Hand-over from the visit to a firm that hires out and sells washing gear to solar cleaning contractors.

They want a tracked, radio-controlled robot that wet-brushes photovoltaic modules, so that nobody has to walk on the array. They expect to take 300 a year. Most will live in hire fleets, be handled roughly and be mended by the hirer.

**Work**
- Brush a strip at least 900 mm wide per pass, at 14 m/min or more.
- Four hours on one charge on slopes up to 10°; it must also climb 20°. Their chargers and spares are 24 V.
- Cross 20 mm gaps between modules, and steps of 10 mm up or down.
- Mean pressure under the tracks: 8 kPa at most.

**Handling**
- Two people lift it: 40 kg at most with its battery.
- Van floor: 1,250 mm wide, 1,300 mm long.
- A hand may lean on either end of the brushing gear with 150 N.
- Worn brushes changed on site with hand tools in 15 minutes.

**Water**
- Plain water at up to 3 bar, through a 12 mm outside diameter tube. Some crews have G3/8 female hose ends instead.
- The hose drags with 30 N, level or straight down over the array's edge. It must not wind up or get under the robot as it turns.

**Safety**
- It stops by itself at the array's edge, in every direction of travel.
- It stays put on a slope with the power off.
- A safety rope is attached; its fixing takes 1,000 N.
- An emergency stop on the machine cuts all drives.

**Surroundings**
- IP65. Sun heats its surfaces to 70 °C.

**Money**
- Works cost about 2,800 euros each. They will put no more than 5,000 euros into tooling, all pieces together.

**Design reasoning**

**1. What slope, hose and rope ask**

My goal for mass is 30 kg, but the pieces add up to about 34 kg, or 335 N, so I calculate with that. On 20° the robot must push 335 × sin 20° = 115 N, plus 30 N of hose and about 18 N of brush drag: 163 N. Three times its weight is 1,000 N, which is the rope load. Pulled straight down, the hose is the worst load on whatever carries it.

**2. Two short rollers, and the strip between them**

One roller across the whole width needs no middle support. Under the same load per length, though, a core twice as long sags 2⁴ = 16 times as much. I use two bought rollers, 130 mm across and 486 mm long, with a hanger between them. They span 1,004 mm. The price is a 32 mm strip in the middle that no roller touches. It would need a second, shifted pass, so a fixed brush under the hanger, 32 mm wide, scrubs it.

Each roller needs about 0.6 N m (an estimate). A 90 W motor with a 14:1 planetary box gives 0.136 × 14 × 0.8 = 1.5 N m at 450 rpm. A motor in line with the roller would widen the head, so it lies 120 mm up a 40° slope and drives through a toothed belt on equal pulleys.

**3. A head that rides on its bristles**

A powered lift would need an actuator and control. Instead the head hangs on two 10 mm pins and the glass lifts it. Two screws limit its fall. At 3° they would let the bristles reach 140 × sin 3° = 7 mm below the track's level, too little for a step of 10 mm, so they are set at 5°: 12 mm.

The beam is a 25 × 25 × 3 mm 6063 tube. A hand's 150 N at its end, 446 mm beyond the arm, makes 67 N m: about 66 MPa at the arm's screw holes, where 6063-T6 yields above 170.

The hood is 2 mm clear polycarbonate, formed hot so that it keeps its curve unstressed. Screws in slots hold its rear edge. A forked ear at each end sits in a slit end strip; without the ears its front would hang free. A 50 K rise lengthens each half by 507 × 50 × 45×10⁻⁶ = 1.1 mm more than the beam; the ear has about 1.75 mm of room for it.

**4. Tracks driven through worms**

- **Footprint.** The road wheels span 375 mm and the belts are 80 mm wide: 335 / (2 × 80 × 375) = 5.6 kPa.
- **Torque.** The belt's cord runs at 51 mm radius, so 163 N takes 4.2 N m per sprocket. A 100 W motor on a 60:1 worm box gives 0.32 × 60 × 0.55 = 10.6 N m, taken as 10, at 50 rpm, or 16 m/min.
- **Holding.** A planetary box wastes less, but would need a brake and its circuit. I chose the worm for its cost, to hold by itself at rest. At 55% efficiency it isn't sure to: as a rule only a worm below 50% locks itself, and shaking can loosen even that. What it keeps over an in-line planetary box is its right angle, which lets both motors lie along the hull.
- **Alignment.** A welded hull and a bolted-on track unit won't line up exactly. One rigid shaft through both would load its bearings. An Oldham coupling takes up 1 mm and half a degree.

**5. The hose goes round on a mast**

A fitting at the tail is cheaper, but the hose would wind round the robot at each turn. A swivel on a mast carries a wand that reaches 839 mm from the mast's axis. The furthest corner of the head is about 775 mm from the mast, so the hose hangs clear all round.

Pulled down, hose and wand put 27 N m on the mast. That makes 62 MPa in the 17.2 × 3.2 mm pipe at its socket, and 97 MPa at the mast's thread relief if the shoulder gives no help. Under the 2 mm lid a four-armed 8 mm plate carries the moment out to the lid's lips.

**6. Seeing the edge before the tracks do**

Wet contact feelers would foul. Eight ultrasonic sensors look square to the glass: two ahead, two on each side, two astern. The side ones stand 55 mm outside the belts, one beside the first road wheel and one 30 mm behind the last. The rear ones are 182 mm beyond the last road wheels, which is 0.7 s at full speed. A dead input counts as an edge. The front pair ride on the head; the nearer one measures its lift, and the robot stops above 10°.

**7. Four hours in one pack**

Rollers take 94 W, tracks 43 W on average, up and down 10° slopes, and the rest 12 W, of which the second relay's coil takes 2 W (an estimate): about 150 W. Four hours need 600 Wh; seven lithium-ion cells in series at 25 Ah hold 25.9 × 25 = 648 Wh. With all drives at rated torque (504 W) it lasts 1.3 hours.

A single relay would leave the drives live if its power contact welded. So two in series feed all four drives, and the stop button breaks the coil circuit of both. They close again only at a press of the reset button, one after the other. The board closes each only if the line behind it is dead until then, so a weld in either blocks the reset.

**8. Shapes that need almost no tooling**

A moulded or cast hull would use up the tooling money at once.

- **Sheet, 5052 and 304:** laser and brake. The hull is four 2.5 mm pieces and a plate rim, welded and powder coated. Bends stay simple, and the forks and the rope eye get backers.
- **Bar, 6061, 303, brass and acetal:** mostly turned; teeth, jaws, tenons, flats, shaft keyways and side ports are milled.
- **Head blocks, 6061:** end plates and hanger milled, with bearing seats between shoulder and circlip.
- **Tools that remain:** rule dies for the foam pieces, a form for the hood, and jigs for drilling, reaming and tapping.
- **Shared pieces:** one track plate serves four places, and one end plate serves both ends.

Bought: belts, rollers, fixed brush, gearmotors, stainless bearings, battery, radio, sensors, plugs, push-in fittings and jointed spray hoses.

**9. Leads and water that come apart**

The head has one M16 plug and each sensor its own M8 plug, so a damaged lead is changed without opening the hull. A junction on the head feeds both motors. The 12 mm tube runs from mast to head with slack for the lift, then through three tees to four nozzles.

**Putting it together**
1. Weld and coat the hull. Fit forks, panel parts, rope eye, tray and cross members.
2. Lower the worm units in through the hatch and screw them on from outside.
3. Build each track unit on its inner plate, then fit coupling discs and bolt the units on.
4. Fit board, relays, fuses, receiver and battery.
5. Build the head on its beam, pin it in and plug it in.
6. Close the lid with mast and swivel, then screw in the wand.
7. Tension the belts, set the brush depth, teach the sensors, and test.

**Mending it**
- Roller: unplug the motor's lead at the junction and free it from its tie and clip; pull the plug out of the belt cover, then take out the end bolt and the core screw, both with a 4 mm hexagon key; the whole drive then pulls off.
- Fixed brush: two M4 screws from below, with a 2.5 mm hexagon key.
- Track unit: two M8 bolts, the plugs of its two sensors, and the clip on the hull that holds their leads.
- Belt: the idler slides back 24 mm to free it.

**Against the brief**

The model below doesn't yet have the track brakes asked for in this list, and can't be released without them.
- Strip 900 mm: met, 486 + 32 + 486 = 1,004 mm. The 32 mm in the middle are the fixed brush's; its drag and how clean it wipes are to be tested.
- Speed: met at 24 V, 16 m/min; near the end of the charge, at 21 V, about 16 × 21 / 24 = 14 m/min, with nothing in hand, so to be tested there.
- Four hours at 24 V: not shown yet. The calculation leaves 8% in hand, on an estimated roller torque. That is (648 − 600) / 4 = 12 W, which the track brakes and the fixed brush must share; their draw is to be added up, and brush drag tested.
- 24 V: met in battery, motors and relays. Whether the buyer's chargers suit lithium-ion, ending at 29.4 V and giving 5 A at most, is to be asked.
- 20° climb: torque met, 4.2 of 10 N m; grip on wet glass, about 163 / (315 − 57) = 0.63 with hose and brush drag and 57 N of the head on its bristles, to be tested.
- Gaps of 20 mm: the belts bridge them; that no sensor takes one for an edge is to be tested.
- Steps of 10 mm: upward, to be tested. Downward, met in reach: at 5° the bristles go 12 mm down, where a 3° setting would leave at least 335 mm unbrushed until the tracks step down. That costs drag, so roller torque and run time are to be tested at that depth.
- Pressure: met, 5.6 kPa mean of the 8 allowed; the rib tops press harder.
- Mass: met, about 34 kg, though over my own 30 kg goal; the track brakes must stay within the 6 kg left. The model has no handles yet; where two people take hold is to be settled.
- Van: met, 1,098 × 1,156 mm on a floor of 1,250 × 1,300, with the wand swung 35° off straight ahead.
- 150 N on the head's end: met in the beam; its screwed joints to be tested.
- Brush change in 15 minutes: to be tested.
- Hose connections: met; a push-in fitting for 12 mm tube screws on the wand's G3/8 thread. Tightness at 3 bar: to be tested.
- Hose pull of 30 N: met in pipe and mast, at 62 and 97 MPa, where 6061-T6 yields at 240 and 303 at 190 or more. Unclamped, the 9.4 mm relief of the brass mast base's M12 stud would see 27,000 / 82 = 330 MPa, too much; the preload that keeps its shoulder seated is to be worked out, then it and fatigue tested. At about 120 N the wand, mast and lid would yield (estimate, with the mast's shoulder helping).
- Hose kept clear: the swivel doesn't wind it up, and it leaves the wand outside the robot all round; slack hose lying in the robot's path is to be tested.
- Stopping at edges: to be tested on wet glass. The hard cases are slants, astern and ahead. With both side sensors near the front, a track's rear corner would pass the edge by up to about 63 mm, plus 14 mm for the sensors' 24° lobe from 64 mm up, before one saw it. With one behind the last road wheel, the line from it to the rear sensor runs 58 mm outside that corner. Less the lobe, that leaves 58 − 14 = 44 mm square to the edge, which at that slant is 56 mm of travel, or 0.21 s of backing at full speed. Ahead, the line from the far front sensor to the side one runs 46 mm outside the front corner: 46 − 14 = 32 mm, which at that slant is about 70 mm of travel, or 0.26 s. Whether sensing, stopping and sliding fit in that has to be worked out first.
- Holding without power: missed, as the worm isn't sure to hold. Each track motor needs a spring brake that only power opens. Their room in the hull is to be worked out, as the motors' tails end 10 mm from the battery; the hold is then to be tested on wet glass.
- Rope fixing: the eye is rated at 5 kN; its seat in the deck to be tested.
- Emergency stop: met, even with one power contact welded, as the other relay still breaks the supply; the board reads the stop button as well. That a weld in either blocks the reset is to be tested.
- IP65 and 70 °C: to be tested. Lithium-ion cells are commonly limited to 60 °C, so the battery's temperature in the black hull must be calculated beforehand.
- Rough handling: not shown. The front sensor arm bears only 65 N at its tip; whether it needs a guard is open.
- Cost and tooling: not costed; prices for 300 a year must be set against the 2,800 and 5,000 euros before release. Folded sheet, bar work and shared pieces serve them; the brakes, the second relay and the fixed brush add to the works cost.

design.py (build123d, millimetres) builds the pieces and their assembly, and ends with product, the parts list, where each made piece names the folder of its shop programs. Its other words: bodies: what moves as one, the first standing still; joins: how the copies of a body hold; joints: a tree, each at 0 in the pose drawn; stops: copies that meet at the end of a range; couples: gears, screws, belts and cables; rolls: how it runs on the floor; cables: drawn only; order: each copy with the way it comes from, and how far; show: about six seconds of the product at work; along: threaded on before the wire is fixed; yearly: how many are made in a year; spec: the ratings, loads, sizes and flows of such a product; drives: what moves each axis; tools: tool points with their payload; tolerances: datums, sizes and fits that matter, by piece. Part 1 of 4:

FILE: design.py
"""Tracked solar panel cleaning robot with a twin-roller wet head. It drives toward -y, so +x is its left."""

from functools import cache
from math import acos, atan2, cos, degrees, dist, pi, radians, sin, tan

from build123d import *


SIDES = {"left": 1, "right": -1}
LR = (1, -1)
EDGE = 0.5  # lead-in chamfer
PITCH = {3: 0.5, 4: 0.7, 5: 0.8, 6: 1, 8: 1.25, 12: 1.75}
CLEAR = {3: 3.4, 4: 4.5, 5: 5.5, 6: 6.6, 8: 9, 12: 12.5}
G14, G38, G_PITCH = 13.16, 16.66, 1.337  # ISO 228 pipe threads G1/4 and G3/8
G14_DRILL, G38_DRILL = 11.8, 15.5
B6001, B6002, B6003 = (12, 28, 8), (15, 32, 9), (17, 35, 10)  # ISO 15 bearings: bore, outside, width
SEAT_GRIP = 0.02  # a seat in aluminium is so much smaller than its outer ring (N7); the sun loosens that, so a shoulder or a circlip stops each ring both ways
BORE_CLIP_28, BORE_CLIP_35 = (29.4, 1.3, 1.2, 2.9, 4.8), (37, 1.6, 1.5, 3.4, 5.4)  # DIN 472 circlips: the groove's diameter and width; the clip's thickness, back and lugs
KEY, KEY_DEPTH, HUB_KEYWAY, HUB_KEY_W = 5, 3, 2.3, 5.08  # DIN 6885 parallel key, its depth in shaft and hub, and the hub's D10 width

# Hull
HULL_T, HULL_R, HULL_HALF = 2.5, 3, 128
HULL_IN = HULL_HALF - HULL_T
FRONT, REAR, DECK = -332, 325, 186
FLOOR, CHIN, SEAM, REAR_SEAM = 50, 30, 138, 145  # underside, its bevel, and the welds between tub and deck
NOSE_SLOPE = [(-289, DECK), (FRONT, 156)]
TUB_LINE = [(FRONT, SEAM), (FRONT, FLOOR + CHIN), (FRONT + CHIN, FLOOR), (REAR, FLOOR), (REAR, REAR_SEAM)]
TAIL_SLOPE = [(REAR, 160), (235, DECK)]
DECK_LINE = [(REAR, REAR_SEAM), *TAIL_SLOPE, *NOSE_SLOPE, (FRONT, SEAM)]
NOSE_T, NOSE_HALF, NOSE_BACK, NOSE_SKIRT = 1, 123, -229, 143
NOSE_STUDS = [(s * 110, -270) for s in LR]
# Every outside lead has a plug and a socket of its own: M16 for the head, and for each sensor a moulded M8 plug (IEC 61076-2-104).
OUTLET_X, OUTLET_Y, OUTLET_D, OUTLET_BACK, OUTLET_TOP = -10, -255, 16, 14, 28
M8_D, M8_BACK, M8_TOP, M8_APART, M8_REAR_Z = 8, 12, 32, 20, 131
M8_DECK = [(x, OUTLET_Y - k * M8_APART / 2) for x in (-40, 20, -70) for k in LR]  # the front, left and right pairs
M8_REAR = [(s * M8_APART / 2, M8_REAR_Z) for s in LR]
PANEL = {"stop": (32, 111, 22, 32), "switch": (-32, 111, 22, 32), "reset": (24, 73, 12, 16), "charge": (-24, 73, 16, 16),
         "vent": (-62, 111, 12, 8)}  # rear wall: x, z, thread, depth; a socket spanner goes over each nut
PANEL_THREAD = 14
BACKER_T, BACKER_W, FORK_BACKER_Z, EYE_BACKER_H = 4, 60, (86, 150), 38  # plates that spread the loads of forks and tether over the sheet
# The tether's ring lies on the sloping tail, behind the lid. A taut rope leaves it above the rear sensors, their leads and the tracks
EYE_BACK, EYE_SCREW_X, EYE_T = 25, 13, 4  # its screws: down the slope, and across; its plate

# Lid
LID_W, LID_L, LID_T, LID_Y = 242, 436, 2, -7
RIM_T, RIM_WIDE, RIM_PLAY = 10, 12, 0.4  # frame under the lid
RIM_W, RIM_L = (v - 2 * (LID_T + RIM_PLAY) for v in (LID_W, LID_L))
RIM_INSIDE = (RIM_W - 2 * RIM_WIDE, RIM_L - 2 * RIM_WIDE, 8)
FOAM_T, FOAM_GAP, FOAM_W, FOAM_SETBACK = 6, 4.4, 7, 2.5  # lid gasket and battery pad, free and squeezed; the gasket's width, and its place on the rim
FOAM_OUTSIDE, FOAM_INSIDE = ((RIM_W - 2 * inset, RIM_L - 2 * inset, 16 - inset) for inset in (FOAM_SETBACK, FOAM_SETBACK + FOAM_W))
# The gasket is soft closed-cell EPDM sponge (ASTM D1056 2A0, 14 kPa): 8,900 mm2 take 125 N, of which lid and mast weigh 20.
# A hand presses the lid down until its lips stand on the deck, and the screw holes are then in line.
LID_LIP = RIM_T + FOAM_GAP + LID_T
LID_TOP = DECK + LID_LIP
LID_SCREW_Y, LID_SCREW_Z = [k * 122 for k in (-1.5, -0.5, 0.5, 1.5)], DECK + 5.5
ANTENNA_X, ANTENNA_Y, ANTENNA_TURN, SMA = 94, 184, 40, 6.35

# Tracks
TRACK_X, TRACK_W, TRACK_T, RIB_H, TRACK_LINKS = 190, 80, 5, 3.5, 70
LUG_W, LUG_H = 18, 6  # drive lugs inside the belt
AXLE_Z, SPROCKET_Y, IDLER_Y, DRUM_D = 98, 275, -255, 97
ROAD_D, ROAD_W, ROAD_HUB, ROAD_Y = 60, 48, 20, [10 + k * 125 for k in (-1.5, -0.5, 0.5, 1.5)]
ROAD_Z = RIB_H + TRACK_T + ROAD_D / 2
WHEEL_W, GROOVE_W, GROOVE_DEPTH, TEETH = 64, 20, 7, 16
PLATE_T, NIP_GAP = 3, 8  # the plates fill the belt's loop but for a gap that lets no finger in
TAKE_UP, LET_OFF = 7.5, 24  # the idler moves so far to tension the belt, and to free it: 44 of slack, where the lugs need 38 to pass the wheels
PLATE_GAP = TRACK_W - 2 * PLATE_T
PLATE_IN, PLATE_OUT = TRACK_X - TRACK_W / 2, TRACK_X + TRACK_W / 2
CROSS, CROSS_Y, CROSS_BOLT_X = 20, (-120, 140), 58  # cross members under the floor
CROSS_Z = FLOOR - CROSS / 2
CUP_D, CUP_H, CUP_PCD, CUP_SPIGOT = 58, 12, 47, 34
DRUM_W, DRUM_RECESS = (WHEEL_W - GROOVE_W) / 2, 12
HUB_HALF = WHEEL_W / 2 - DRUM_RECESS
CUP_FACE = PLATE_GAP / 2 - CUP_H
PIN_D, YOKE_T, YOKE_REACH, BLOCK_Y, JACK_L = 10, 3, 52, -162, 65
AXLE_L, SPACER_L = PLATE_GAP - 2 * YOKE_T, CUP_FACE - HUB_HALF
IDLER_WEB = 28
IDLER_SEATS, IDLER_SPACER_L = IDLER_WEB - 2 * B6002[2], (AXLE_L - IDLER_WEB) / 2
JACK_WINDOW, JACK_WINDOW_Y = (26, 54, 4), -139  # for a 13 mm spanner on the jack screw and its nut
GROMMET_Y, GROMMET_HOLE, GROMMET_LIP, CLIP_RISE, TRACK_CLIP_Y = -75, 20, 1.5, 7, (20, 130)  # way of the side sensors' cables; their plug passes the holes

# Track drive: size 030 worm box with a hollow output
WORM_W, WORM_BORE, WORM_PCD, WORM_OFFSET, WORM_END, WORM_TAPPED = 56, 14, 65, 30, 180, 11
WORM_SPIGOT, WORM_SPIGOT_H, SLEEVE_D, SLEEVE_L = 55, 2, 25, 63
CARRIER_D, CARRIER_T, CARRIER_SPIGOT, CARRIER_LIP, SEAL = 76, 14, 45.6, 2.5, (17, 28, 7)  # between box and wall; it centres the seal on the box's spigot
WORM_X = HULL_IN - CARRIER_T - WORM_W / 2
SLEEVE_END, SHAFT_SHORT = WORM_X - SLEEVE_L / 2, 0.5  # a shaft ends so far short of what its washer clamps
# An Oldham coupling joins the box's shaft to the sprocket's, and takes up 1 mm and half a degree between the welded hull and the track unit.
JAW_D, JAW_L, JAW_SLOT, JAW_DEPTH, DISC_CORE, DISC_PLAY = 38, 9, 10, 6, 4.5, 0.5
GUARD_D, GUARD_WALL, GUARD_L = 50, 2, 19  # a sleeve on the carrier's spigot keeps fingers and grit from the coupling
MOTOR_SHAFT_X, DISC_X = SLEEVE_END + SHAFT_SHORT, HULL_IN + JAW_L + DISC_PLAY + DISC_CORE / 2
MOTOR_SHAFT_L, SHAFT_X = HULL_IN + JAW_L - MOTOR_SHAFT_X, DISC_X + DISC_CORE / 2 + DISC_PLAY
SHAFT_MID = TRACK_X - SHAFT_X
SHAFT_L = SHAFT_MID + CUP_FACE + B6002[2] - SHAFT_SHORT
COLLAR_D, WORM_KEY_L, WHEEL_KEY_L = 19, 45, 36

# Tray, battery and board
TRAY_T, TRAY_HALF, TRAY_Y, TRAY_LIP = 2, 96, (-200, 88), 20
TAIL_HALF, TAIL_END = 66, 185  # the tray's tail lies between the track motors
TRAY_Z = FLOOR + HULL_T
TRAY_TOP = TRAY_Z + TRAY_T
BATTERY, BATTERY_Y, STRAP_W, STRAP_FOOT = (180, 125, 100), 22.5, 40, 24
STRAP_BOLT, STRAP_H = BATTERY[1] / 2 + 15, BATTERY[2] + FOAM_GAP
UNIT_X, UNIT_Y, RELAY_APART = {"relay": -36, "fuse": -4, "receiver": 30}, 120, 46  # the second relay stands behind the first
STUDS = [(0, BATTERY_Y + k * STRAP_BOLT) for k in LR] + [(x, UNIT_Y) for x in UNIT_X.values()] + [(UNIT_X["relay"], UNIT_Y + RELAY_APART)]
BOARD, BOARD_Y, STUD_D, STANDOFF_D, STANDOFF_L = (170, 120, 1.6), -130, 5, 4.2, 12
BOARD_Z = TRAY_Z + STANDOFF_L
BOARD_HOLES = [(x, y) for x in (-80, 0, 80) for y in (-55, 55)]
PLUGS = {"supply": (0, 45), "left track": (56, 45), "right track": (-56, 45), "brushes": (0, -44),
         "left encoder": (77, -2), "right encoder": (-77, -2), "receiver": (77, -20), "stop": (-77, -20), "reset": (77, -37), "relay": (-77, -37),
         **{f"sensor {k + 1}": (x, -53) for k, x in enumerate((-31, 31, 43, 55, -43, -55, 67, -67))}}

# Head: u runs from the roller axis up the slope to the motor axis, n is square to it
BRUSH_Y, BRUSH_D, BRUSH_L, BRUSH_GAP, SLOPE, CENTRES = -512, 130, 486, 32, 40, 120
BRUSH_Z, BRUSH_X, BRUSH_END = BRUSH_D / 2, (BRUSH_GAP + BRUSH_L) / 2, BRUSH_GAP / 2 + BRUSH_L
TUFT_RINGS, TUFTS = 49, 28
CORE_D, CORE_BORE, STUB_IN, STUB_COLLAR, BEARING_WAY = 40, 20, 40, 16, 22
ROLLER_RECESS = 2.7  # each roller bearing lies so deep in its seat, between a shoulder and a circlip
ROLLER_SEAT = (B6001[1] - SEAT_GRIP, ROLLER_RECESS + B6001[2])
BEAM, BEAM_WALL, BEAM_R, BEAM_FRONT = 25, 3, 4, 73
BEAM_BACK, BEAM_U = BEAM_FRONT + BEAM, BEAM_FRONT + BEAM / 2
BOLT_ACCESS = 12  # the screws of arms and hanger pass one wall of the beam and bear on the other
CASE_X, CASE_T, CASE_R, CASE_SOCKET = 510, 12, 23, 3
CASE_OUT, BEAM_HALF = CASE_X + CASE_T, CASE_X + CASE_SOCKET
PLUG, PLUG_R, PLUG_L, PLUG_SCREW = 18, 1, 40, 32  # in each end of the beam
COVER_H, COVER_WALL, COVER_FLOOR, COVER_SCREW_U, PILLAR_D = 22, 3, 3, (28, 66), 10
BOLT_WAY = 14  # plugged hole in the cover: with the end bolt and the core screw out, the whole drive pulls off its roller
GASKET_T, GASKET_GAP = 3, 2  # belt case gasket, free and squeezed
PULLEY_TEETH, BELT_PITCH, PULLEY_D, PULLEY_W, FLANGE_D, FLANGE_T = 20, 5, 30.7, 11, 34, 1.5  # HTD 5M: the belt pulls 94 N at the rated torque
GULLET_R, GULLET_DEPTH, GULLET_TIP, TOOTH_R, TOOTH_H = 1.65, 2.2, 0.5, 1.5, 2.06  # HTD 5M groove and belt tooth
GULLET_AT = PULLEY_D / 2 - GULLET_DEPTH + GULLET_R
BELT_W, SPINDLE_D, SPINDLE_FLAT = 9, 8, 0.5
MOTOR_SLIDE, SPANNER_GAP = 1.5, 4.5  # the motor slides so far each way to tension the belt; a spanner reaches its screws under the pulley
PULLEY_X = CASE_OUT + SPANNER_GAP
MOTOR_D, GEAR_D, GEAR_L, MOTOR_L, MOTOR_PCD, MOTOR_PILOT, MOTOR_TAPPED = 42, 36, 42, 46, 28, 22, 9
MOTOR_CAP_D, MOTOR_CAP_L = 41, 60
HANGER_T, HANGER_TOP, HANGER_FRONT, HANGER_SCREW_Y = 23, 143, -490, (-460, -480)
HANGER_HOLE, HANGER_HOLE_AT = 28, (26, 37)  # it lightens the web
SOLE_HALF, SOLE_DROP, SOLE_SCREW = 26, 25, 20  # the hanger's sole, so far below the roller axis, carries a fixed brush for the strip between the rollers
BLOCK_W, BLOCK_T, TUFT_L = 28, 8, 28  # its block, and how far its tufts reach along the robot
HOOD_T, HOOD_HALF, HOOD_RISE, HOOD_ANGLE, HOOD_LIP = 2, 507, 4, 170, 6
HOOD_SCREW_X, HOOD_SCREW_N = [s * (150 + k * 155) for s in LR for k in range(3)], -3
STRIP_T, STRIP_X, STRIP_W, STRIP_U, STRIP_TAB = 3, 529, 40, (-27, 143), 45
STRIP_SCREW_X, STRIP_SCREW_U = 518, (40, 72)
# A forked ear at each end of the hood sits in a slit of the end strip's tab, and straddles the tab beyond it. That holds the hood's front up, down, fore and aft,
# leaves the sheet free to grow along the beam, and comes apart as the drive is pulled off.
EAR_L, EAR_W, EAR_R, EAR_FORK, EAR_LEAD = 18, 20, 3, 11, 3
SLIT_L, SLIT_LEAD, SLIT_PLAY = 9, 1.5, 0.5  # slit and fork are so much wider than the sheet that each takes

# Head pivot
PIVOT_Y, PIVOT_Z, PIVOT_D, ARM_X, ARM_T, LIFT = -372, 110, 10, 70, 12, 20
DROP, DROP_SET = 10, 5  # the head's fall with the depth screws backed out, and as they are set: the bristles then reach 12 deep, for a step of 10 down
BUSH_D, BUSH_BORE, BUSH_FLANGE = 14, 10.1, 1.5  # the bore closes as the bush is pressed in
FORK_W, FORK_L, FORK_H, FORK_BASE, FORK_BEVEL, FORK_BOLT_Z = 32, 54, 50, 14, 8, (-8, 10)
FORK_SINK_D, FORK_SINK, CLINCH_HOLE = 11, 6.5, 8.7  # its screws go in from the front, into clinch nuts
FORK_SLOT = ARM_T + 2 * BUSH_FLANGE + 0.4
FORK_STOP = FRONT - FORK_BASE - PIVOT_Y
HEEL_DROP, HEEL_FRONT, HEEL_L, DEPTH_SCREW_L = 21, -18, 20, 55  # the lock nut stands ahead of the fork's cheeks, where a spanner reaches it
DEPTH_TIP, DEPTH_TIP_OUT = ((FORK_STOP - (HEEL_DROP + 3) * sin(radians(a))) / cos(radians(a)) for a in (DROP_SET, DROP))
CLIP_GROOVE, CLIP_T = 8, 1  # DIN 6799

# Edge sensors, M18 x 1, ultrasonic, all square to the glass. Each sends its range as the width of a pulse; an input without pulses (a broken lead, a wet
# contact) counts as an edge. Those on the chassis are taught the range of the glass, 64, and an edge is an echo from 40 further, or none.
# The front two ride on the head, 258 and 359 ahead of its pivot, so the nearer one measures the head's lift: the far range grows by 1.39 times as much,
# and an edge is 40 more than that. Both keep their echo to +10 degrees, with the rollers 37 above their lowest working height; higher than that, the robot stops.
SENSOR_D, SENSOR_HOLE, SENSOR_TOP, SHADE_D, SHADE_H, SHADE_ROOF = 18, 18.5, 50, 42, 60, 10
SENSOR_ARM_T, SENSOR_ARM_R, SIDE_T = 5, 15, 4  # the arm is good for 65 N at its tip, a side bracket for 170 N
SENSOR_STRIP_W, NEAR_SENSOR, FAR_SENSOR, ARM_KNEE, ARM_PAD, ARM_END = 30, (-630, 104), (-731, 120), -535, 30, 24  # each sensor has a level pad, so long each way
SIDE_SENSOR_X, SIDE_SENSOR_Y, SIDE_TAB_Z, SIDE_FOOT_Z, SIDE_STUD_Z, SIDE_STUD_HALF = 285, (-170, 227.5), 78, (110, 138), 129, 7
REAR_SENSOR_X = 90  # two more on the rear wall see an edge 180 before the last road wheels reach it
JUNCTION_Y, JUNCTION_Z, JUNCTION_HALF, JUNCTION_H = -500, 159, 52, 58
REAR_STUDS = [(s * REAR_SENSOR_X + k * SIDE_STUD_HALF, SIDE_STUD_Z) for s in LR for k in LR]

# Water: 12 x 8 tube in push-in fittings, 1/4 inch jointed hose
TUBE_D, TUBE_BORE, FITTING_D, COLLET_H, TUBE_IN = 12, 8, 20, 3, 15
TEE_X, TEE_Y, TEE_Z, TEE_RUN, TEE_BRANCH, TEE_HOLE, TEE_BOSS = 284, -488, 152, 21, 26, 14, 14
FEED_TEE = (33, -430, 160)
BRACKET_W, BRACKET_T, BRACKET_SCREW_HALF = 40, 2, 10
CONNECTOR_L, CONNECTOR_THREAD, SOCKET_L, SOCKET_AF, BASE_H = 15, 9, 24, 20, 6
SOCKET_AT = TEE_RUN + 2 * COLLET_H + 1 + CONNECTOR_L
# Push-in joints swivel, so each hose socket sits in a hexagonal eye of a stay on the beam, which leaves its hose 1 degree to turn.
STAY_HALF, STAY_W, STAY_LEG, STAY_R, STAY_PLAY, STAY_SCREW_HALF = SOCKET_AT + SOCKET_L - 4, 16, 12, 14, 0.2, 35
HOSE_AT, LINK_PITCH, HOSE_BORE, NOZZLE_L = SOCKET_AT + SOCKET_L + BASE_H, 14, 6, 65
HOSES = {  # side, way out of the tee, and the curve that each hose is set to
    "outer left": (1, 1, [(388, -491, 163), (411, -506, 184), (414, -533, 199), (398, -562, 197), (377, -587, 180), (364, -602, 153), (361, -606, 122)]),
    "inner left": (1, -1, [(182, -490, 161), (152, -500, 179), (122, -522, 194), (108, -556, 200), (111, -586, 184), (118, -603, 155), (120, -606, 122)]),
    "inner right": (-1, -1, [(-182, -497, 155), (-167, -530, 170), (-168, -572, 175), (-166, -608, 160), (-162, -628, 130), (-162, -630, 106)]),
    "outer right": (-1, 1, [(-388, -495, 158), (-402, -530, 177), (-407, -580, 181), (-398, -632, 171), (-394, -663, 139), (-395, -668, 106)])}
TUBE_WAYS = {1: [(119, -434, 182), (184, -448, 211), (241, -468, 220)], -1: [(-60, -431, 166), (-112, -436, 186), (-165, -448, 211), (-225, -467, 226)]}

# Mast, swivel and wand
MAST_Y, MAST_D, MAST_BORE, MAST_THREAD, MAST_GRIP = -45, 20, 8, 10, 0.01
# The hose's 30 N and the wand's weight put 27 N m on the mast. Its foot is a four-armed plate under the lid, which takes that out to the lips that stand on the deck:
# 46 MPa in the lid and 44 in the foot. Lid, mast and wand all yield at about 120 N on the tip, where the robot tips as well.
FOOT_D, FOOT_T, FOOT_PCD, FOOT_ARM_W, FOOT_ARM = 90, 8, 74, 20, (94, 90)
BASE_D, BASE_TALL, PORT_Z, PORT_FLAT, BASE_STUD = 30, 37, 15, 13, 23
MAST_Z = LID_TOP + BASE_TALL
MAST_AF, MAST_FLATS, PIN_HOLE, PIN_HOLE_PCD = 17, (3, 14), (3.2, 3), 43.5  # spanner flats on the mast, and holes for a pin spanner under the swivel
SWIVEL_Z, SWIVEL_D, SWIVEL_H = 256, 50, 42
# The swivel's bearings stand 23 apart: 1.2 kN each, of the 3.25 that they bear. With the fits' play the body tilts 0.004 rad,
# which takes 0.1 of the 0.2 round the mast's nose. What passes the O-ring leaves by two weep holes above the bearings.
SWIVEL_LIP, BEARING_SPAN, SEAL_BORE, NOSE_PLAY, WEEP_D, WEEP_Z = 3.5, 23, 14, 0.2, 2.5, 38.8
SWIVEL_SEAT = SWIVEL_LIP + BEARING_SPAN + B6003[2]
CAP_D, CAP_H, CAP_FLAT = 34, 36, 16
CAP_THREAD, CAP_PITCH, NECK_H = 27, 1, 8  # the cap screws down on the body's neck, in sealant
BASE_RELIEF, MAST_RELIEF, NECK_RELIEF = (9.4, 3), (14.6, 2), (25.4, 2)  # thread reliefs: diameter, width
MAST_SEAT = SWIVEL_Z + SWIVEL_LIP - MAST_Z
MAST_CLIP = MAST_SEAT + B6003[2]
MAST_NOSE = MAST_CLIP + BEARING_SPAN + EDGE
MAST_RING, MAST_L = MAST_NOSE + 6, MAST_NOSE + 10
WAND_Z, WAND_D, WAND_WALL, WAND_L, WAND_TURN = 320, 17.2, 3.2, 825, 33  # heavy 3/8 inch pipe
# A bored socket in the cap takes the plain pipe as it is sold, and the thread lies behind it; a hard-setting anaerobic sealant fills both.
SOCKET_BORE, SOCKET_DEPTH, ROOT_IN, ROOT_THREAD = 17.4, 15, 7, 8
WAND_IN, WAND_THREAD, INLET_THREAD, INLET_L = 10, 13, 12, 27  # the tip: screwed in with sealant, threaded; the thread and length of its push-in fitting

X, Y, Z = Vector(1, 0, 0), Vector(0, 1, 0), Vector(0, 0, 1)
U = Vector(0, cos(radians(SLOPE)), sin(radians(SLOPE)))
N = X.cross(U)
LOW = (Align.CENTER, Align.CENTER, Align.MIN)
HIGH = (Align.CENTER, Align.CENTER, Align.MAX)
CUT = Mode.SUBTRACT


def polar(r, angle, centre=(0, 0)):
    return centre[0] + r * cos(radians(angle)), centre[1] + r * sin(radians(angle))


def bolt_circle(pcd, count, start=0):
    return [polar(pcd / 2, start + k * 360 / count) for k in range(count)]


def head_yz(u, n):
    """A point of the head, as (y, z) of the robot."""
    return polar(n, SLOPE + 90, polar(u, SLOPE, (BRUSH_Y, BRUSH_Z)))


def head(x, u, n=0):
    return Vector(x, *head_yz(u, n))


def at(point, up, along=None):
    """A place whose z points up that way."""
    return Location(Plane(Vector(point), x_dir=along, z_dir=up))


def half_section(outside, inside=(), start=0):
    """The half section of a round piece about z, from rows of (diameter, up to z)."""
    def stairs(rows):
        heights = [start, *(z for _, z in rows)]
        return [(d / 2, z) for k, (d, _) in enumerate(rows) for z in heights[k:k + 2]]
    return Face(Wire.make_polygon([(r, 0, z) for r, z in stairs(outside) + stairs(inside or [(0, outside[-1][1])])[::-1]]))


def outline_section(*points):
    """A half section about z, from corners (radius, z)."""
    return Face(Wire.make_polygon([(r, 0, z) for r, z in points]))


def rims(piece, *wanted):
    """The circular edges about z at these (diameter, z)."""
    return [e for e in piece.edges().filter_by(GeomType.CIRCLE) if any(abs(2 * e.radius - d) < 1e-3 and (e.arc_center - Z * z).length < 1e-3 for d, z in wanted)]


def blind_hole(*rows):
    """A drilled hole down from z = 0, from rows of (diameter, depth), with the drill's point."""
    depths = [0, *(depth for _, depth in rows)]
    wall = [(d / 2, -z) for k, (d, _) in enumerate(rows) for z in depths[k:k + 2]]
    return Solid.revolve(outline_section((0, 0), *wall, (0, -depths[-1] - rows[-1][0] / 2 / tan(radians(59)))), 360, Axis.Z)


def tapped_hole(d, depth):
    return blind_hole((d, depth), (round(d - PITCH[d] + 0.01, 1), depth + 3 * PITCH[d]))


def bent_section(line, t, r):
    """Sheet of thickness t on the left of a line of corners, bent to the inside radius r."""
    points = [Vector(p) for p in line]
    lefts = [Z.cross((b - a).normalized()) for a, b in zip(points, points[1:])]
    pairs = list(zip([lefts[0], *lefts], [*lefts, lefts[-1]]))
    other = [p + (a + b) * (t / (1 + a.dot(b))) for p, (a, b) in zip(points, pairs)]
    with BuildSketch() as section:
        Polygon(*points, *other[::-1], align=None)
        for p, q, (a, b) in list(zip(points, other, pairs))[1:-1]:
            for corner, radius in zip((q, p) if a.cross(b).Z > 0 else (p, q), (r, r + t)):
                fillet(section.vertices().sort_by_distance(corner)[0], radius)
    return section.sketch


def loop(wheels, grow=0):
    """The taut line round wheels (a, b, radius), listed anticlockwise, as arcs and lines in turn."""
    wheels = [(a, b, r + grow) for a, b, r in wheels]
    pairs = list(zip(wheels, wheels[1:] + wheels[:1]))
    leaves = [degrees(atan2(q[1] - p[1], q[0] - p[0]) - acos((p[2] - q[2]) / dist(p[:2], q[:2]))) for p, q in pairs]
    edges = []
    for k, (p, q) in enumerate(pairs):
        start, sweep_angle = leaves[k - 1], (leaves[k] - leaves[k - 1]) % 360
        edges.append(Edge.make_three_point_arc(*(polar(p[2], start + f * sweep_angle, p) for f in (0, 0.5, 1))))
        edges.append(Edge.make_line(polar(p[2], leaves[k], p), polar(q[2], leaves[k], q)))
    return edges


def stations(edges, count):
    """Evenly spaced places along a loop, x outward, one of them where its first arc faces +x."""
    first, total, places = edges[0], sum(e.length for e in edges), []
    begins = first @ 0 - first.arc_center
    for k in range(count):
        s = (k * total / count - first.radius * atan2(begins.Y, begins.X)) % total
        for e in edges:
            if s <= e.length:
                way = e % (s / e.length)
                places.append(Location(e @ (s / e.length), degrees(atan2(way.Y, way.X)) - 90))
                break
            s -= e.length
    return places


def hexagon(across_flats, z=0):
    return Face(Wire.make_polygon([(*polar(across_flats / 2 / cos(pi / 6), 60 * k), z) for k in range(6)]))


# ---------------------------------------------------------------- hull and lid

def make_hull_side():
    with BuildPart() as side:
        with BuildSketch() as outline:
            Polygon(*TUB_LINE[1:-1], *DECK_LINE[1:-1], align=None)
            fillet(outline.vertices(), HULL_R + HULL_T)
            with Locations((SPROCKET_Y, AXLE_Z)):
                Circle(CARRIER_SPIGOT / 2 + 0.2, mode=CUT)
                with Locations(bolt_circle(WORM_PCD, 4, 45)):
                    Circle(CLEAR[6] / 2, mode=CUT)
        extrude(amount=HULL_T)
    return side.part


def make_tub():
    with BuildPart() as tub:
        extrude(Plane.YZ * bent_section(TUB_LINE, HULL_T, HULL_R), HULL_IN, both=True)
        with Locations([(s * CROSS_BOLT_X, y, FLOOR) for s in LR for y in CROSS_Y]):
            Hole(CLEAR[6] / 2, 2 * HULL_T)
        with Locations([at((s * ARM_X, FRONT, PIVOT_Z + z), -Y) for s in LR for z in FORK_BOLT_Z]):
            Hole(CLEAR[6] / 2, 2 * HULL_T)
        for x, z, d, _ in PANEL.values():
            with Locations(at((x, REAR, z), Y)):
                Hole(d / 2 + 0.2, 2 * HULL_T)
        with Locations([at((x, REAR, z), Y) for x, z in M8_REAR]):
            Hole(M8_D / 2 + 0.2, 2 * HULL_T)
        with Locations([at((x, REAR, z), Y) for x, z in REAR_STUDS]):
            Hole(4 / 2, 2 * HULL_T)
    return tub.part


TAIL_BOTTOM, TAIL_TOP = (Vector(0, *corner) for corner in TAIL_SLOPE)
TAIL_WAY = (TAIL_BOTTOM - TAIL_TOP).normalized()
TAIL_UP = X.cross(TAIL_WAY)
EYE = at(TAIL_TOP + TAIL_WAY * EYE_BACK, TAIL_UP, X)
EYE_SCREWS = [(s * EYE_SCREW_X, 0) for s in LR]


def make_deck():
    with BuildPart() as deck:
        extrude(Plane.YZ * bent_section(DECK_LINE, HULL_T, HULL_R), HULL_IN, both=True)
        with BuildSketch(Plane.XY.offset(DECK)):
            with Locations((0, LID_Y)):
                RectangleRounded(204, 398, 6)  # hatch, a weld's width inside the rim
            with Locations((OUTLET_X, OUTLET_Y)):
                Circle(OUTLET_D / 2 + 0.2)
            with Locations(M8_DECK):
                Circle(M8_D / 2 + 0.2)
            with Locations(NOSE_STUDS):
                Circle(4 / 2)
        extrude(amount=-HULL_T, mode=CUT)
        with Locations([EYE * Pos(p) for p in EYE_SCREWS]):
            Hole(CLEAR[6] / 2, 2 * HULL_T)
    return deck.part


def make_rim():
    with BuildPart() as rim:
        with BuildSketch():
            RectangleRounded(RIM_W, RIM_L, 4)
            RectangleRounded(*RIM_INSIDE, mode=CUT)
        extrude(amount=RIM_T)
        with Locations([at((s * RIM_W / 2, y, LID_SCREW_Z - DECK), X * s) for s in LR for y in LID_SCREW_Y]):
            add(tapped_hole(4, 7), mode=CUT)
    return rim.part


def make_lid():
    corner = 2 * LID_T + 0.5
    with BuildPart() as lid:
        for plane, span, run in ((Plane.XZ, LID_W, LID_L), (Plane.YZ, LID_L, LID_W)):
            lips = [(span / 2, -LID_LIP), (span / 2, 0), (-span / 2, 0), (-span / 2, -LID_LIP)]
            extrude(plane * bent_section(lips, LID_T, LID_T), run / 2 - corner, both=True)
        with Locations((0, MAST_Y - LID_Y)):
            Hole(CLEAR[12] / 2, LID_T)
            with Locations(bolt_circle(FOOT_PCD, 4)):
                Hole(CLEAR[5] / 2, LID_T)
        with Locations([(s * ANTENNA_X, ANTENNA_Y - LID_Y) for s in LR]):
            Hole(CLEAR[6] / 2, LID_T)
        with Locations([at((s * LID_W / 2, y, LID_SCREW_Z - LID_TOP), X * s) for s in LR for y in LID_SCREW_Y]):
            Hole(CLEAR[4] / 2, 2 * LID_T)
    return lid.part


def make_lid_gasket():
    with BuildPart() as gasket:
        with BuildSketch():
            RectangleRounded(*FOAM_OUTSIDE)
            RectangleRounded(*FOAM_INSIDE, mode=CUT)
        extrude(amount=FOAM_T)
    return gasket.part


def make_nose_cover():
    with BuildPart() as nose:
        extrude(Plane.YZ * bent_section([(FRONT, NOSE_SKIRT), *NOSE_SLOPE[::-1], (NOSE_BACK, DECK)], NOSE_T, 1.5), NOSE_HALF, both=True)
        with Locations((OUTLET_X, OUTLET_Y, DECK)):
            Hole(OUTLET_D / 2 + 4, 2 * NOSE_T)  # the sockets pass, and seal on the deck
        with Locations([(x, y, DECK) for x, y in M8_DECK]):
            Hole(M8_D / 2 + 4, 2 * NOSE_T)
        with Locations([(x, y, DECK) for x, y in NOSE_STUDS]):
            Hole(CLEAR[4] / 2, 2 * NOSE_T)
    return nose.part


def make_fork_backer():
    """Origin level with the pivot."""
    low, high = FORK_BACKER_Z
    with BuildPart() as backer:
        with BuildSketch():
            with Locations((0, (low + high) / 2 - PIVOT_Z)):
                RectangleRounded(BACKER_W, high - low, 5)
            with Locations([(0, z) for z in FORK_BOLT_Z]):
                Circle(CLINCH_HOLE / 2, mode=CUT)
        extrude(amount=BACKER_T)
    return backer.part


def make_eye_backer():
    with BuildPart() as backer:
        with BuildSketch():
            RectangleRounded(BACKER_W, EYE_BACKER_H, 5)
            with Locations(EYE_SCREWS):
                Circle(CLINCH_HOLE / 2, mode=CUT)
        extrude(amount=BACKER_T)
    return backer.part


def make_cross_member():
    with BuildPart() as member:
        Box(2 * PLATE_IN, CROSS, CROSS)
        with Locations([at(X * s * PLATE_IN, X * s) for s in LR]):
            add(tapped_hole(8, 23), mode=CUT)
        with Locations([(s * CROSS_BOLT_X, 0) for s in LR]):
            Hole(6 / 2)
    return member.part


def make_tray():
    with BuildPart() as tray:
        section = bent_section([(-TRAY_HALF, TRAY_LIP), (-TRAY_HALF, 0), (TRAY_HALF, 0), (TRAY_HALF, TRAY_LIP)], TRAY_T, TRAY_T)
        extrude(Plane.XZ.offset(-TRAY_Y[0]) * section, TRAY_Y[1] - TRAY_Y[0], dir=Y)
        with BuildSketch():
            with Locations((0, TAIL_END / 2)):
                RectangleRounded(2 * TAIL_HALF, TAIL_END, 5)
        extrude(amount=TRAY_T)
        with BuildSketch():
            with Locations((0, BATTERY_Y)):
                RectangleRounded(BATTERY[0] - 40, BATTERY[1] - 30, 10)
            with Locations((0, BOARD_Y)):
                RectangleRounded(2 * CROSS_BOLT_X - 24, BOARD[1] - 32, 10)
        extrude(amount=TRAY_T, mode=CUT)
        with Locations([(s * CROSS_BOLT_X, y) for s in LR for y in CROSS_Y]):
            Hole(CLEAR[6] / 2)
        with Locations(STUDS):
            Hole(STUD_D / 2)
        with Locations([(x, BOARD_Y + y) for x, y in BOARD_HOLES]):
            Hole(STANDOFF_D / 2)
    return tray.part


def make_battery_strap():
    leg, toe = BATTERY[1] / 2 + TRAY_T, BATTERY[1] / 2 + STRAP_FOOT
    with BuildPart() as strap:
        hat = [(-toe, 0), (-leg + 1, 0), (-leg + 1, STRAP_H), (leg - 1, STRAP_H), (leg - 1, 0), (toe, 0)]
        extrude(Plane.YZ * bent_section(hat, TRAY_T, TRAY_T), STRAP_W / 2, both=True)
        with Locations([(0, k * STRAP_BOLT) for k in LR]):
            Hole(CLEAR[6] / 2, 2 * TRAY_T)
    return strap.part


def make_battery_pad():
    with BuildPart() as pad:
        with BuildSketch():
            RectangleRounded(STRAP_W - 2, BATTERY[1] - 15, 3)
        extrude(amount=FOAM_T)
    return pad.part


def make_control_board():
    with BuildPart() as board:
        with BuildSketch():
            RectangleRounded(*BOARD[:2], 3)
            with Locations(BOARD_HOLES):
                Circle(3.2 / 2, mode=CUT)
        extrude(amount=BOARD[2])
    return board.part


# ---------------------------------------------------------------- track unit

TRACK_WHEELS = [(SPROCKET_Y, AXLE_Z, DRUM_D / 2), (IDLER_Y, AXLE_Z, DRUM_D / 2), (ROAD_Y[0], ROAD_Z, ROAD_D / 2), (ROAD_Y[-1], ROAD_Z, ROAD_D / 2)]
SIDE_STUDS = [(y + k * SIDE_STUD_HALF, SIDE_STUD_Z) for y in SIDE_SENSOR_Y for k in LR]


def make_track_plate():
    with BuildPart() as plate:
        with BuildSketch():
            add(Face(Wire(loop(TRACK_WHEELS, -NIP_GAP))))
            with Locations((SPROCKET_Y, AXLE_Z)):
                Circle(CUP_SPIGOT / 2 + 0.1, mode=CUT)
                with Locations(bolt_circle(CUP_PCD, 4, 45)):
                    Circle(CLEAR[4] / 2, mode=CUT)
            with Locations((IDLER_Y + (LET_OFF - TAKE_UP) / 2, AXLE_Z)):
                SlotCenterToCenter(TAKE_UP + LET_OFF, 8.4, mode=CUT)
            with Locations([(y, ROAD_Z) for y in ROAD_Y] + [(BLOCK_Y, AXLE_Z)]):
                Circle(CLEAR[6] / 2, mode=CUT)
            with Locations([(y, CROSS_Z) for y in CROSS_Y]):
                Circle(CLEAR[8] / 2, mode=CUT)
            with Locations(SIDE_STUDS):
                Circle(4 / 2, mode=CUT)
            with Locations((JACK_WINDOW_Y, AXLE_Z)):
                RectangleRounded(*JACK_WINDOW, mode=CUT)
            with Locations((GROMMET_Y, AXLE_Z)):
                Circle(GROMMET_HOLE / 2, mode=CUT)
        extrude(amount=PLATE_T)
    return plate.part


def make_plate_spacer():
    with BuildPart() as spacer:
        revolve(half_section([(CROSS, PLATE_GAP)], [(CLEAR[8], PLATE_GAP)]), Axis.Z)
        chamfer(rims(spacer, (CROSS, 0), (CROSS, PLATE_GAP)), EDGE)
    return spacer.part


def make_wheel_pin():
    d = PIN_D - 0.1
    with BuildPart() as pin:
        Cylinder(d / 2, PLATE_GAP)
        chamfer(pin.edges().filter_by(GeomType.CIRCLE), EDGE)
        with Locations([at(Z * s * PLATE_GAP / 2, Z * s) for s in LR]):
            add(tapped_hole(6, 11), mode=CUT)
    return pin.part


ROAD_HOLES, ROAD_HOLE_D = bolt_circle(39, 5), 14


def make_road_wheel():
    end, face = PLATE_GAP / 2 - 0.5, ROAD_W / 2
    with BuildPart() as wheel:
        revolve(half_section([(ROAD_HUB, -face), (ROAD_D, -GROOVE_W / 2), (ROAD_HUB, GROOVE_W / 2), (ROAD_D, face), (ROAD_HUB, end)], [(PIN_D, end)], -end), Axis.Z)
        chamfer(rims(wheel, *((ROAD_D, s * face) for s in LR)), 1)
        chamfer(rims(wheel, *((PIN_D, s * end) for s in LR)), EDGE)
        with Locations(ROAD_HOLES):
            Hole(ROAD_HOLE_D / 2)
    return wheel.part


IDLER_BORE, IDLER_RECESS, IDLER_HOLES, IDLER_HOLE_D = 25, DRUM_D - 6, bolt_circle(57, 6), 20


def make_idler():
    seat, end, web = B6002[1] - SEAT_GRIP, WHEEL_W / 2, IDLER_WEB / 2
    with BuildPart() as idler:
        revolve(half_section([(DRUM_D, -GROOVE_W / 2), (DRUM_D - 2 * GROOVE_DEPTH, GROOVE_W / 2), (DRUM_D, end)],
                             [(IDLER_RECESS, -web), (seat, -IDLER_SEATS / 2), (IDLER_BORE, IDLER_SEATS / 2), (seat, web), (IDLER_RECESS, end)], -end), Axis.Z)
        chamfer(rims(idler, *((DRUM_D, s * end) for s in LR)), 1)
        chamfer(rims(idler, *((seat, s * web) for s in LR)), EDGE)
        with Locations(IDLER_HOLES):
            Hole(IDLER_HOLE_D / 2)
    return idler.part


def make_idler_spacer():
    with BuildPart() as spacer:
        revolve(half_section([(COLLAR_D, IDLER_SPACER_L)], [(B6002[0] + 0.2, IDLER_SPACER_L)]), Axis.Z)
    return spacer.part


def make_idler_axle():
    d, end = B6002[0], AXLE_L / 2
    with BuildPart() as axle:
        revolve(half_section([(d, -IDLER_SEATS / 2), (COLLAR_D, IDLER_SEATS / 2), (d, end)], start=-end), Axis.Z)
        chamfer(rims(axle, (d, -end), (d, end)), EDGE)
        with Locations([at(Z * s * end, Z * s) for s in LR]):
            add(tapped_hole(8, 16), mode=CUT)
    return axle.part


def make_yoke():
    half, back, tip, high = PLATE_GAP / 2, YOKE_REACH + YOKE_T, -10, 24
    with BuildPart() as yoke:
        extrude(bent_section([(half, tip), (half, back), (-half, back), (-half, tip)], YOKE_T, 4), high / 2, both=True)
        with Locations(at((0, 0, 0), X)):
            Hole(8.4 / 2)
    return yoke.part


def make_tension_block():
    with BuildPart() as block:
        Box(PLATE_GAP, CROSS, CROSS)
        with Locations([at(X * s * PLATE_GAP / 2, X * s) for s in LR]):
            add(tapped_hole(6, 15), mode=CUT)
        with Locations(at((0, 0, 0), Y)):
            Hole(8 / 2)
    return block.part


def keyed_bore(d):
    with BuildSketch() as bore:
        Circle(d / 2)
        Rectangle(d / 2 + HUB_KEYWAY, HUB_KEY_W, align=(Align.MIN, Align.CENTER))
    return bore.sketch


SPROCKET_D, GAP_R, GAP_AT, GAP_FLARE = DRUM_D - 1, 3.5, 45, 22
SPROCKET_HOLES, SPROCKET_HOLE_D = bolt_circle(54, 6, 30), 20


def make_sprocket():
    flank = polar(GAP_R, 90 + GAP_FLARE, (GAP_AT, 0))
    mouth = polar(8, GAP_FLARE, flank)
    with BuildPart() as sprocket:
        with BuildSketch():
            Circle(SPROCKET_D / 2)
            with PolarLocations(0, TEETH):
                Polygon(flank, (flank[0], -flank[1]), (mouth[0], -mouth[1]), mouth, align=None, mode=CUT)
            with PolarLocations(GAP_AT, TEETH):
                Circle(GAP_R, mode=CUT)
            with Locations(SPROCKET_HOLES):
                Circle(SPROCKET_HOLE_D / 2, mode=CUT)
            add(keyed_bore(B6002[0]), mode=CUT)
        extrude(amount=GROOVE_W)
    return sprocket.part


def make_drum():
    recess = DRUM_D - 13
    with BuildPart() as drum:
        revolve(half_section([(DRUM_D, DRUM_W)], [(0, DRUM_W - DRUM_RECESS), (recess, DRUM_W)]), Axis.Z)
        chamfer(rims(drum, (DRUM_D, DRUM_W)), 1)
        extrude(keyed_bore(B6002[0]), DRUM_W, mode=CUT)
    return drum.part


def make_drive_shaft():
    """Its head is the outer jaw of the coupling."""
    d = B6002[0]
    with BuildPart() as shaft:
        revolve(half_section([(JAW_D, JAW_L), (COLLAR_D, SHAFT_MID - CUP_FACE - B6002[2]), (d, SHAFT_L)]), Axis.Z)
        chamfer(rims(shaft, (JAW_D, 0), (d, SHAFT_L)), EDGE)
        Box(JAW_SLOT, 2 * JAW_D, JAW_DEPTH, align=LOW, mode=CUT)
        with BuildSketch(Plane.YZ.offset(d / 2 - KEY_DEPTH)):
            with Locations((0, SHAFT_MID)):
                SlotOverall(WHEEL_KEY_L, KEY, rotation=90)
        extrude(amount=KEY, mode=CUT)
        with Locations(at(Z * SHAFT_L, Z)):
            add(tapped_hole(5, 15), mode=CUT)
    return shaft.part


def make_motor_shaft():
    """It is keyed in the worm box's hollow output; its head is the inner jaw of the coupling."""
    d, shoulder = WORM_BORE - 0.02, SLEEVE_L - SHAFT_SHORT
    with BuildPart() as shaft:
        revolve(half_section([(d, shoulder), (SEAL[0], MOTOR_SHAFT_L - JAW_L), (JAW_D, MOTOR_SHAFT_L)]), Axis.Z)
        chamfer(rims(shaft, (d, 0), (SEAL[0], shoulder), (JAW_D, MOTOR_SHAFT_L)), EDGE)
        with Locations(Z * MOTOR_SHAFT_L):
            Box(2 * JAW_D, JAW_SLOT, JAW_DEPTH, align=HIGH, mode=CUT)
        with BuildSketch(Plane.YZ.offset(WORM_BORE / 2 - KEY_DEPTH)):
            SlotOverall(2 * WORM_KEY_L, KEY, rotation=90)
        extrude(amount=KEY, mode=CUT)
        with Locations(at((0, 0, 0), -Z)):
            add(tapped_hole(5, 15), mode=CUT)
    return shaft.part


TENON, DISC_HALF = JAW_SLOT - 0.1, DISC_CORE / 2 + JAW_DEPTH


def make_coupling_disc():
    """It floats between the jaws, with a tenon on each face, square to the other."""
    with BuildPart() as disc:
        Cylinder(JAW_D / 2, 2 * DISC_HALF)
        for way, along in ((Z, X), (-Z, Y)):
            with Locations([at(way * DISC_CORE / 2 + along * k * TENON / 2, way, along * k) for k in LR]):
                Box(JAW_D, JAW_D, JAW_DEPTH, align=(Align.MIN, Align.CENTER, Align.MIN), mode=CUT)
    return disc.part


def make_shaft_spacer():
    with BuildPart() as spacer:
        revolve(half_section([(COLLAR_D, SPACER_L)], [(B6002[0] + 0.2, SPACER_L)]), Axis.Z)
    return spacer.part


def make_bearing_cup():
    seat, width, spigot = B6002[1] - SEAT_GRIP, B6002[2], PLATE_T - 0.5
    with BuildPart() as cup:
        revolve(half_section([(CUP_SPIGOT, 0), (CUP_D, CUP_H)], [(25, CUP_H - width), (seat, CUP_H)], -spigot), Axis.Z)
        chamfer(rims(cup, (seat, CUP_H), (CUP_D, CUP_H), (CUP_SPIGOT, -spigot)), EDGE)
        with Locations(bolt_circle(CUP_PCD, 4, 45)):
            Hole(4 / 2)
    return cup.part


CARRIER_WAY, CARRIER_RECESS = SEAL[0] + 3, 1


def make_seal_carrier():
    """z = 0 lies on the inside of the hull's wall. A lip shields the seal, and the inner jaw turns in the spigot."""
    seat, spigot, pilot = SEAL[1], JAW_L, WORM_SPIGOT_H + 0.5 - CARRIER_T
    with BuildPart() as carrier:
        revolve(half_section([(CARRIER_D, 0), (CARRIER_SPIGOT, spigot)], [(WORM_SPIGOT, pilot), (seat, -CARRIER_LIP), (CARRIER_WAY, -CARRIER_RECESS), (JAW_D + 3, spigot)], -CARRIER_T), Axis.Z)
        chamfer(rims(carrier, (WORM_SPIGOT, -CARRIER_T), (seat, pilot), (CARRIER_D, -CARRIER_T), (CARRIER_SPIGOT, spigot)), EDGE)
        with Locations(bolt_circle(WORM_PCD, 4, 45)):
            Hole(CLEAR[6] / 2)
    return carrier.part


def make_coupling_guard():
    with BuildPart() as guard:
        Cylinder(GUARD_D / 2, GUARD_L, align=LOW)
        Hole(GUARD_D / 2 - GUARD_WALL)
    return guard.part


def make_side_bracket():
    reach, low, high = SIDE_SENSOR_X - PLATE_OUT, *SIDE_FOOT_Z
    with BuildPart() as bracket:
        line = [(0, high), (0, low), (low - SIDE_TAB_Z, SIDE_TAB_Z), (reach + 16, SIDE_TAB_Z)]
        extrude(Plane.XZ * bent_section(line, SIDE_T, SIDE_T), SENSOR_STRIP_W / 2, both=True)
        with Locations((reach, 0, SIDE_TAB_Z)):
            Hole(SENSOR_HOLE / 2, 2 * SIDE_T)
        with Locations([at((0, k * SIDE_STUD_HALF, SIDE_STUD_Z), X) for k in LR]):
            Hole(CLEAR[4] / 2, 2 * SIDE_T)
    return bracket.part


def make_sensor_shade():
    with BuildPart() as shade:
        revolve(half_section([(SHADE_D, 0)], [(SHADE_D - 5, -SHADE_ROOF), (SENSOR_D, 0)], -SHADE_H), Axis.Z)
        chamfer(rims(shade, (SHADE_D, 0)), 1)
    return shade.part

# ---------------------------------------------------------------- head

def make_fork():
    """Origin on the pivot; the base lies toward +y."""
    back = FRONT - PIVOT_Y
    with BuildPart() as fork:
        with Locations((0, back - FORK_L / 2, 0)):
            Box(FORK_W, FORK_L, FORK_H)
        chamfer(fork.edges().filter_by(Axis.X).group_by(Axis.Y)[0], FORK_BEVEL)
        with Locations((0, FORK_STOP - FORK_L / 2, 0)):
            Box(FORK_SLOT, FORK_L, FORK_H, mode=CUT)
        with Locations(at((0, 0, 0), X)):
            Hole(PIVOT_D / 2)
        with Locations([at((0, FORK_STOP, z), -Y) for z in FORK_BOLT_Z]):
            CounterBoreHole(CLEAR[6] / 2, FORK_SINK_D / 2, FORK_SINK)
    return fork.part


def make_head_arm():
    """Flat in x, y as the robot's y, z, from the pivot. The horn ends the lift; the heel takes the depth screw."""
    def rel(u, n):
        return tuple(a - b for a, b in zip(head_yz(u, n), (PIVOT_Y, PIVOT_Z)))
    horn = [polar(t, LIFT + 90, polar(FORK_STOP, LIFT)) for t in (13, 23)]
    half, sole, heel_back = BEAM / 2, -HEEL_DROP - 7, HEEL_FRONT + HEEL_L
    with BuildPart() as arm:
        with BuildSketch() as outline:
            Polygon((HEEL_FRONT, sole), (heel_back, sole), (heel_back, -14), (11, -9), *horn, rel(BEAM_BACK + 20, half - 2), rel(BEAM_BACK, half - 2), rel(BEAM_BACK, -half),
                    rel(BEAM_U - 3, -half), rel(BEAM_U - 3, -half - 9), rel(BEAM_BACK + 3, -half - 9), (HEEL_FRONT - 10, -7), (HEEL_FRONT, -7), align=None)
            fillet(outline.vertices(), 2)
            Circle(BUSH_D / 2, mode=CUT)
        extrude(amount=ARM_T / 2, both=True)
        with Locations(at((*rel(BEAM_BACK, 0), 0), (*polar(-1, SLOPE), 0))):
            add(tapped_hole(6, 13), mode=CUT)
        with Locations(at((heel_back, -HEEL_DROP, 0), X)):
            Hole(6 / 2, HEEL_L + 1)
    return arm.part


def make_pivot_bush():
    d, length = BUSH_D + 0.06, ARM_T / 2 - 0.5
    with BuildPart() as bush:
        revolve(half_section([(d, 0), (20, BUSH_FLANGE)], [(BUSH_BORE, BUSH_FLANGE)], -length), Axis.Z)
        chamfer(rims(bush, (d, -length)), EDGE)
    return bush.part


PIN_GROOVE = (FORK_W + 0.2, FORK_W + 1.3)


def make_pivot_pin():
    d, end = PIVOT_D - 0.05, FORK_W + 4
    with BuildPart() as pin:
        revolve(half_section([(14, 0), (d, PIN_GROOVE[0]), (CLIP_GROOVE, PIN_GROOVE[1]), (d, end)], start=-3), Axis.Z)
        chamfer(rims(pin, (d, end)), EDGE)
    return pin.part


BRACKET_SCREWS = [s * TEE_X + k * BRACKET_SCREW_HALF for s in LR for k in LR]
TOP_SCREWS = [FEED_TEE[0] + k * BRACKET_SCREW_HALF for k in LR] + [s * TEE_X + k * STAY_SCREW_HALF for s in LR for k in LR]  # of the feed bracket and the stays


def make_beam():
    """Along x; y is the head's u, and z its n."""
    with BuildPart() as beam:
        with BuildSketch(Plane.YZ):
            RectangleRounded(BEAM, BEAM, BEAM_R)
            RectangleRounded(BEAM - 2 * BEAM_WALL, BEAM - 2 * BEAM_WALL, BEAM_R - BEAM_WALL, mode=CUT)
        extrude(amount=BEAM_HALF, both=True)
        with Locations([at((s * ARM_X, -BEAM / 2, 0), -Y) for s in LR], at(Y * BEAM / 2, Y)):
            CounterBoreHole(CLEAR[6] / 2, BOLT_ACCESS / 2, BEAM / 2)
        with Locations([(s * (BEAM_HALF - PLUG_SCREW), 0, -BEAM / 2) for s in LR]):
            Hole(CLEAR[5] / 2, 2 * BEAM_WALL)
        with Locations([at((x, -BEAM / 2, HOOD_SCREW_N), Y) for x in HOOD_SCREW_X], [at((x, BEAM / 2, 0), Y) for x in BRACKET_SCREWS], [(x, 0, BEAM / 2) for x in TOP_SCREWS]):
            Hole(3 / 2, 2 * BEAM_WALL)
    return beam.part


PLUG_DROP = (BEAM - 2 * BEAM_WALL - PLUG) / 2


def make_beam_plug():
    """It lies on the beam's lower wall; the origin is on the beam's axis, at its end."""
    with BuildPart() as plug:
        with BuildSketch():
            with Locations((-PLUG_DROP, 0)):
                RectangleRounded(PLUG, PLUG, PLUG_R)
        extrude(amount=-PLUG_L)
        add(tapped_hole(6, 18), mode=CUT)
        with Locations(at((0, 0, -PLUG_SCREW), X)):
            Hole(5 / 2)
    return plug.part


def roller_seat():
    """The room for a roller's bearing and its circlip, down from z = 0, with a lead-in."""
    (seat, depth), (groove, width, *_) = ROLLER_SEAT, BORE_CLIP_28
    wall = [(seat / 2 + EDGE, 0), (seat / 2, -EDGE), *((d / 2, z - ROLLER_RECESS) for d, z in ((seat, width), (groove, width), (groove, 0), (seat, 0))), (seat / 2, -depth)]
    return Solid.revolve(outline_section((0, 0), *wall, (0, -depth)), 360, Axis.Z)


def make_hanger():
    """Flat in x, y as the robot's y, z, from the roller axis."""
    def rel(y, z):
        return y - BRUSH_Y, z - BRUSH_Z
    half, lip, top = BEAM / 2, head_yz(BEAM_BACK - 3, BEAM / 2), rel(HANGER_FRONT, HANGER_TOP)
    foot, sole = rel(*head_yz(BEAM_FRONT, -half)), [(k * SOLE_HALF, -SOLE_DROP) for k in (-1, 1)]
    touch = [polar(CASE_R, degrees(atan2(p[1], p[0]) + k * acos(CASE_R / dist(p, (0, 0))))) for p, k in ((top, 1), (sole[0], -1))]
    with BuildPart() as hanger:
        with BuildSketch() as outline:
            Polygon(*touch, *sole, foot, rel(*head_yz(BEAM_FRONT, half)), rel(*lip), rel(lip[0], HANGER_TOP), top, align=None)
            corners = [v for v in outline.vertices() if Vector(v).length > CASE_R + 1]
            root = min(corners, key=lambda v: dist(tuple(v)[:2], rel(*head_yz(BEAM_FRONT, half))))
            fillet([v for v in corners if v != root], 2)
            fillet(outline.vertices().sort_by_distance(root)[0], BEAM_R - 0.5)
            Circle(CASE_R)
            Circle(BEARING_WAY / 2, mode=CUT)
            with Locations(HANGER_HOLE_AT):
                Circle(HANGER_HOLE / 2, mode=CUT)
        extrude(amount=HANGER_T / 2, both=True)
        with Locations([at(Z * s * HANGER_T / 2, Z * s) for s in LR]):
            add(roller_seat(), mode=CUT)
        with Locations(at((*polar(BEAM_FRONT, SLOPE), 0), (*polar(1, SLOPE), 0))):
            add(tapped_hole(6, 13), mode=CUT)
        with Locations([at((*rel(y, HANGER_TOP), 0), Y) for y in HANGER_SCREW_Y] + [at((k * SOLE_SCREW, -SOLE_DROP, 0), -Y) for k in LR]):
            add(tapped_hole(4, 10), mode=CUT)
    return hanger.part


def case_outline(r):
    return Pos(CENTRES / 2, 0) * Face(Wire(loop([(CENTRES / 2, 0, r), (-CENTRES / 2, 0, r)])))


MOTOR_SCREWS = [(CENTRES + a, b) for a, b in bolt_circle(MOTOR_PCD, 4, 45)]
PILOT_DEPTH, SPINDLE_WAY, SOCKET_W = 2.5, 13, BEAM + 0.3


def make_end_plate():
    """x is the head's u; z points outward from the rollers. The edge is tapped on both sides, so one piece serves both ends."""
    with BuildPart() as plate:
        extrude(case_outline(CASE_R), CASE_T, dir=Z)
        Hole(BEARING_WAY / 2)
        with Locations(at((0, 0, 0), -Z)):
            add(roller_seat(), mode=CUT)
        with Locations((CENTRES, 0)):
            Hole(SPINDLE_WAY / 2)
        for places, width, depth in (([(CENTRES, 0)], MOTOR_PILOT, PILOT_DEPTH), (MOTOR_SCREWS, CLEAR[3], CASE_T)):
            with BuildSketch():
                with Locations(places):
                    SlotCenterToCenter(2 * MOTOR_SLIDE, width)
            extrude(amount=depth, mode=CUT)
        with BuildSketch():
            with Locations((BEAM_U, 0)):
                RectangleRounded(SOCKET_W, SOCKET_W, BEAM_R)
        extrude(amount=CASE_SOCKET, mode=CUT)
        with Locations((BEAM_U, 0)):
            Hole(CLEAR[6] / 2)
        with Locations([(u, 0) for u in COVER_SCREW_U]):
            Hole(4 / 2)
        with Locations([at((u, k * CASE_R, STRIP_SCREW_X - CASE_X), Y * k) for u in STRIP_SCREW_U for k in LR]):
            add(tapped_hole(4, 8), mode=CUT)
    return plate.part


COVER_R = CASE_R - 0.5


def make_belt_cover():
    """The two pillars stand on the end plate and set the gasket's squeeze."""
    with BuildPart() as cover:
        extrude(Pos(Z * GASKET_GAP) * case_outline(COVER_R), COVER_H - GASKET_GAP, dir=Z)
        extrude(case_outline(COVER_R - COVER_WALL), COVER_H - COVER_FLOOR, dir=Z, mode=CUT)
        with Locations([(u, 0) for u in COVER_SCREW_U]):
            Cylinder(PILLAR_D / 2, COVER_H, align=LOW)
            Hole(CLEAR[4] / 2)
        with Locations((BEAM_U, 0)):
            Hole(BOLT_WAY / 2)
    return cover.part


def make_case_gasket():
    with BuildPart() as gasket:
        extrude(case_outline(COVER_R), GASKET_T, dir=Z)
        extrude(case_outline(COVER_R - COVER_WALL), GASKET_T, dir=Z, mode=CUT)
    return gasket.part


def make_pulley():
    """One flange each: the two pulleys of a belt face opposite ways."""
    with BuildPart() as pulley:
        with BuildSketch() as teeth:
            Circle(PULLEY_D / 2)
            with PolarLocations(GULLET_AT, PULLEY_TEETH):
                Circle(GULLET_R, mode=CUT)
            fillet([v for v in teeth.vertices() if Vector(v).length > PULLEY_D / 2 - 0.01], GULLET_TIP)
        extrude(amount=PULLEY_W)
        Cylinder(FLANGE_D / 2, FLANGE_T, align=HIGH)
        Hole(SPINDLE_D / 2)
        with Locations(at((0, 0, PULLEY_W / 2), X)):
            Cylinder(4 / 2, FLANGE_D, align=LOW, mode=CUT)
    return pulley.part


STUB_D = CORE_BORE - 0.1
DRIVE_BEARING_X, IDLE_BEARING_X = CASE_X + ROLLER_RECESS, HANGER_T / 2 - ROLLER_RECESS  # their faces toward the roller
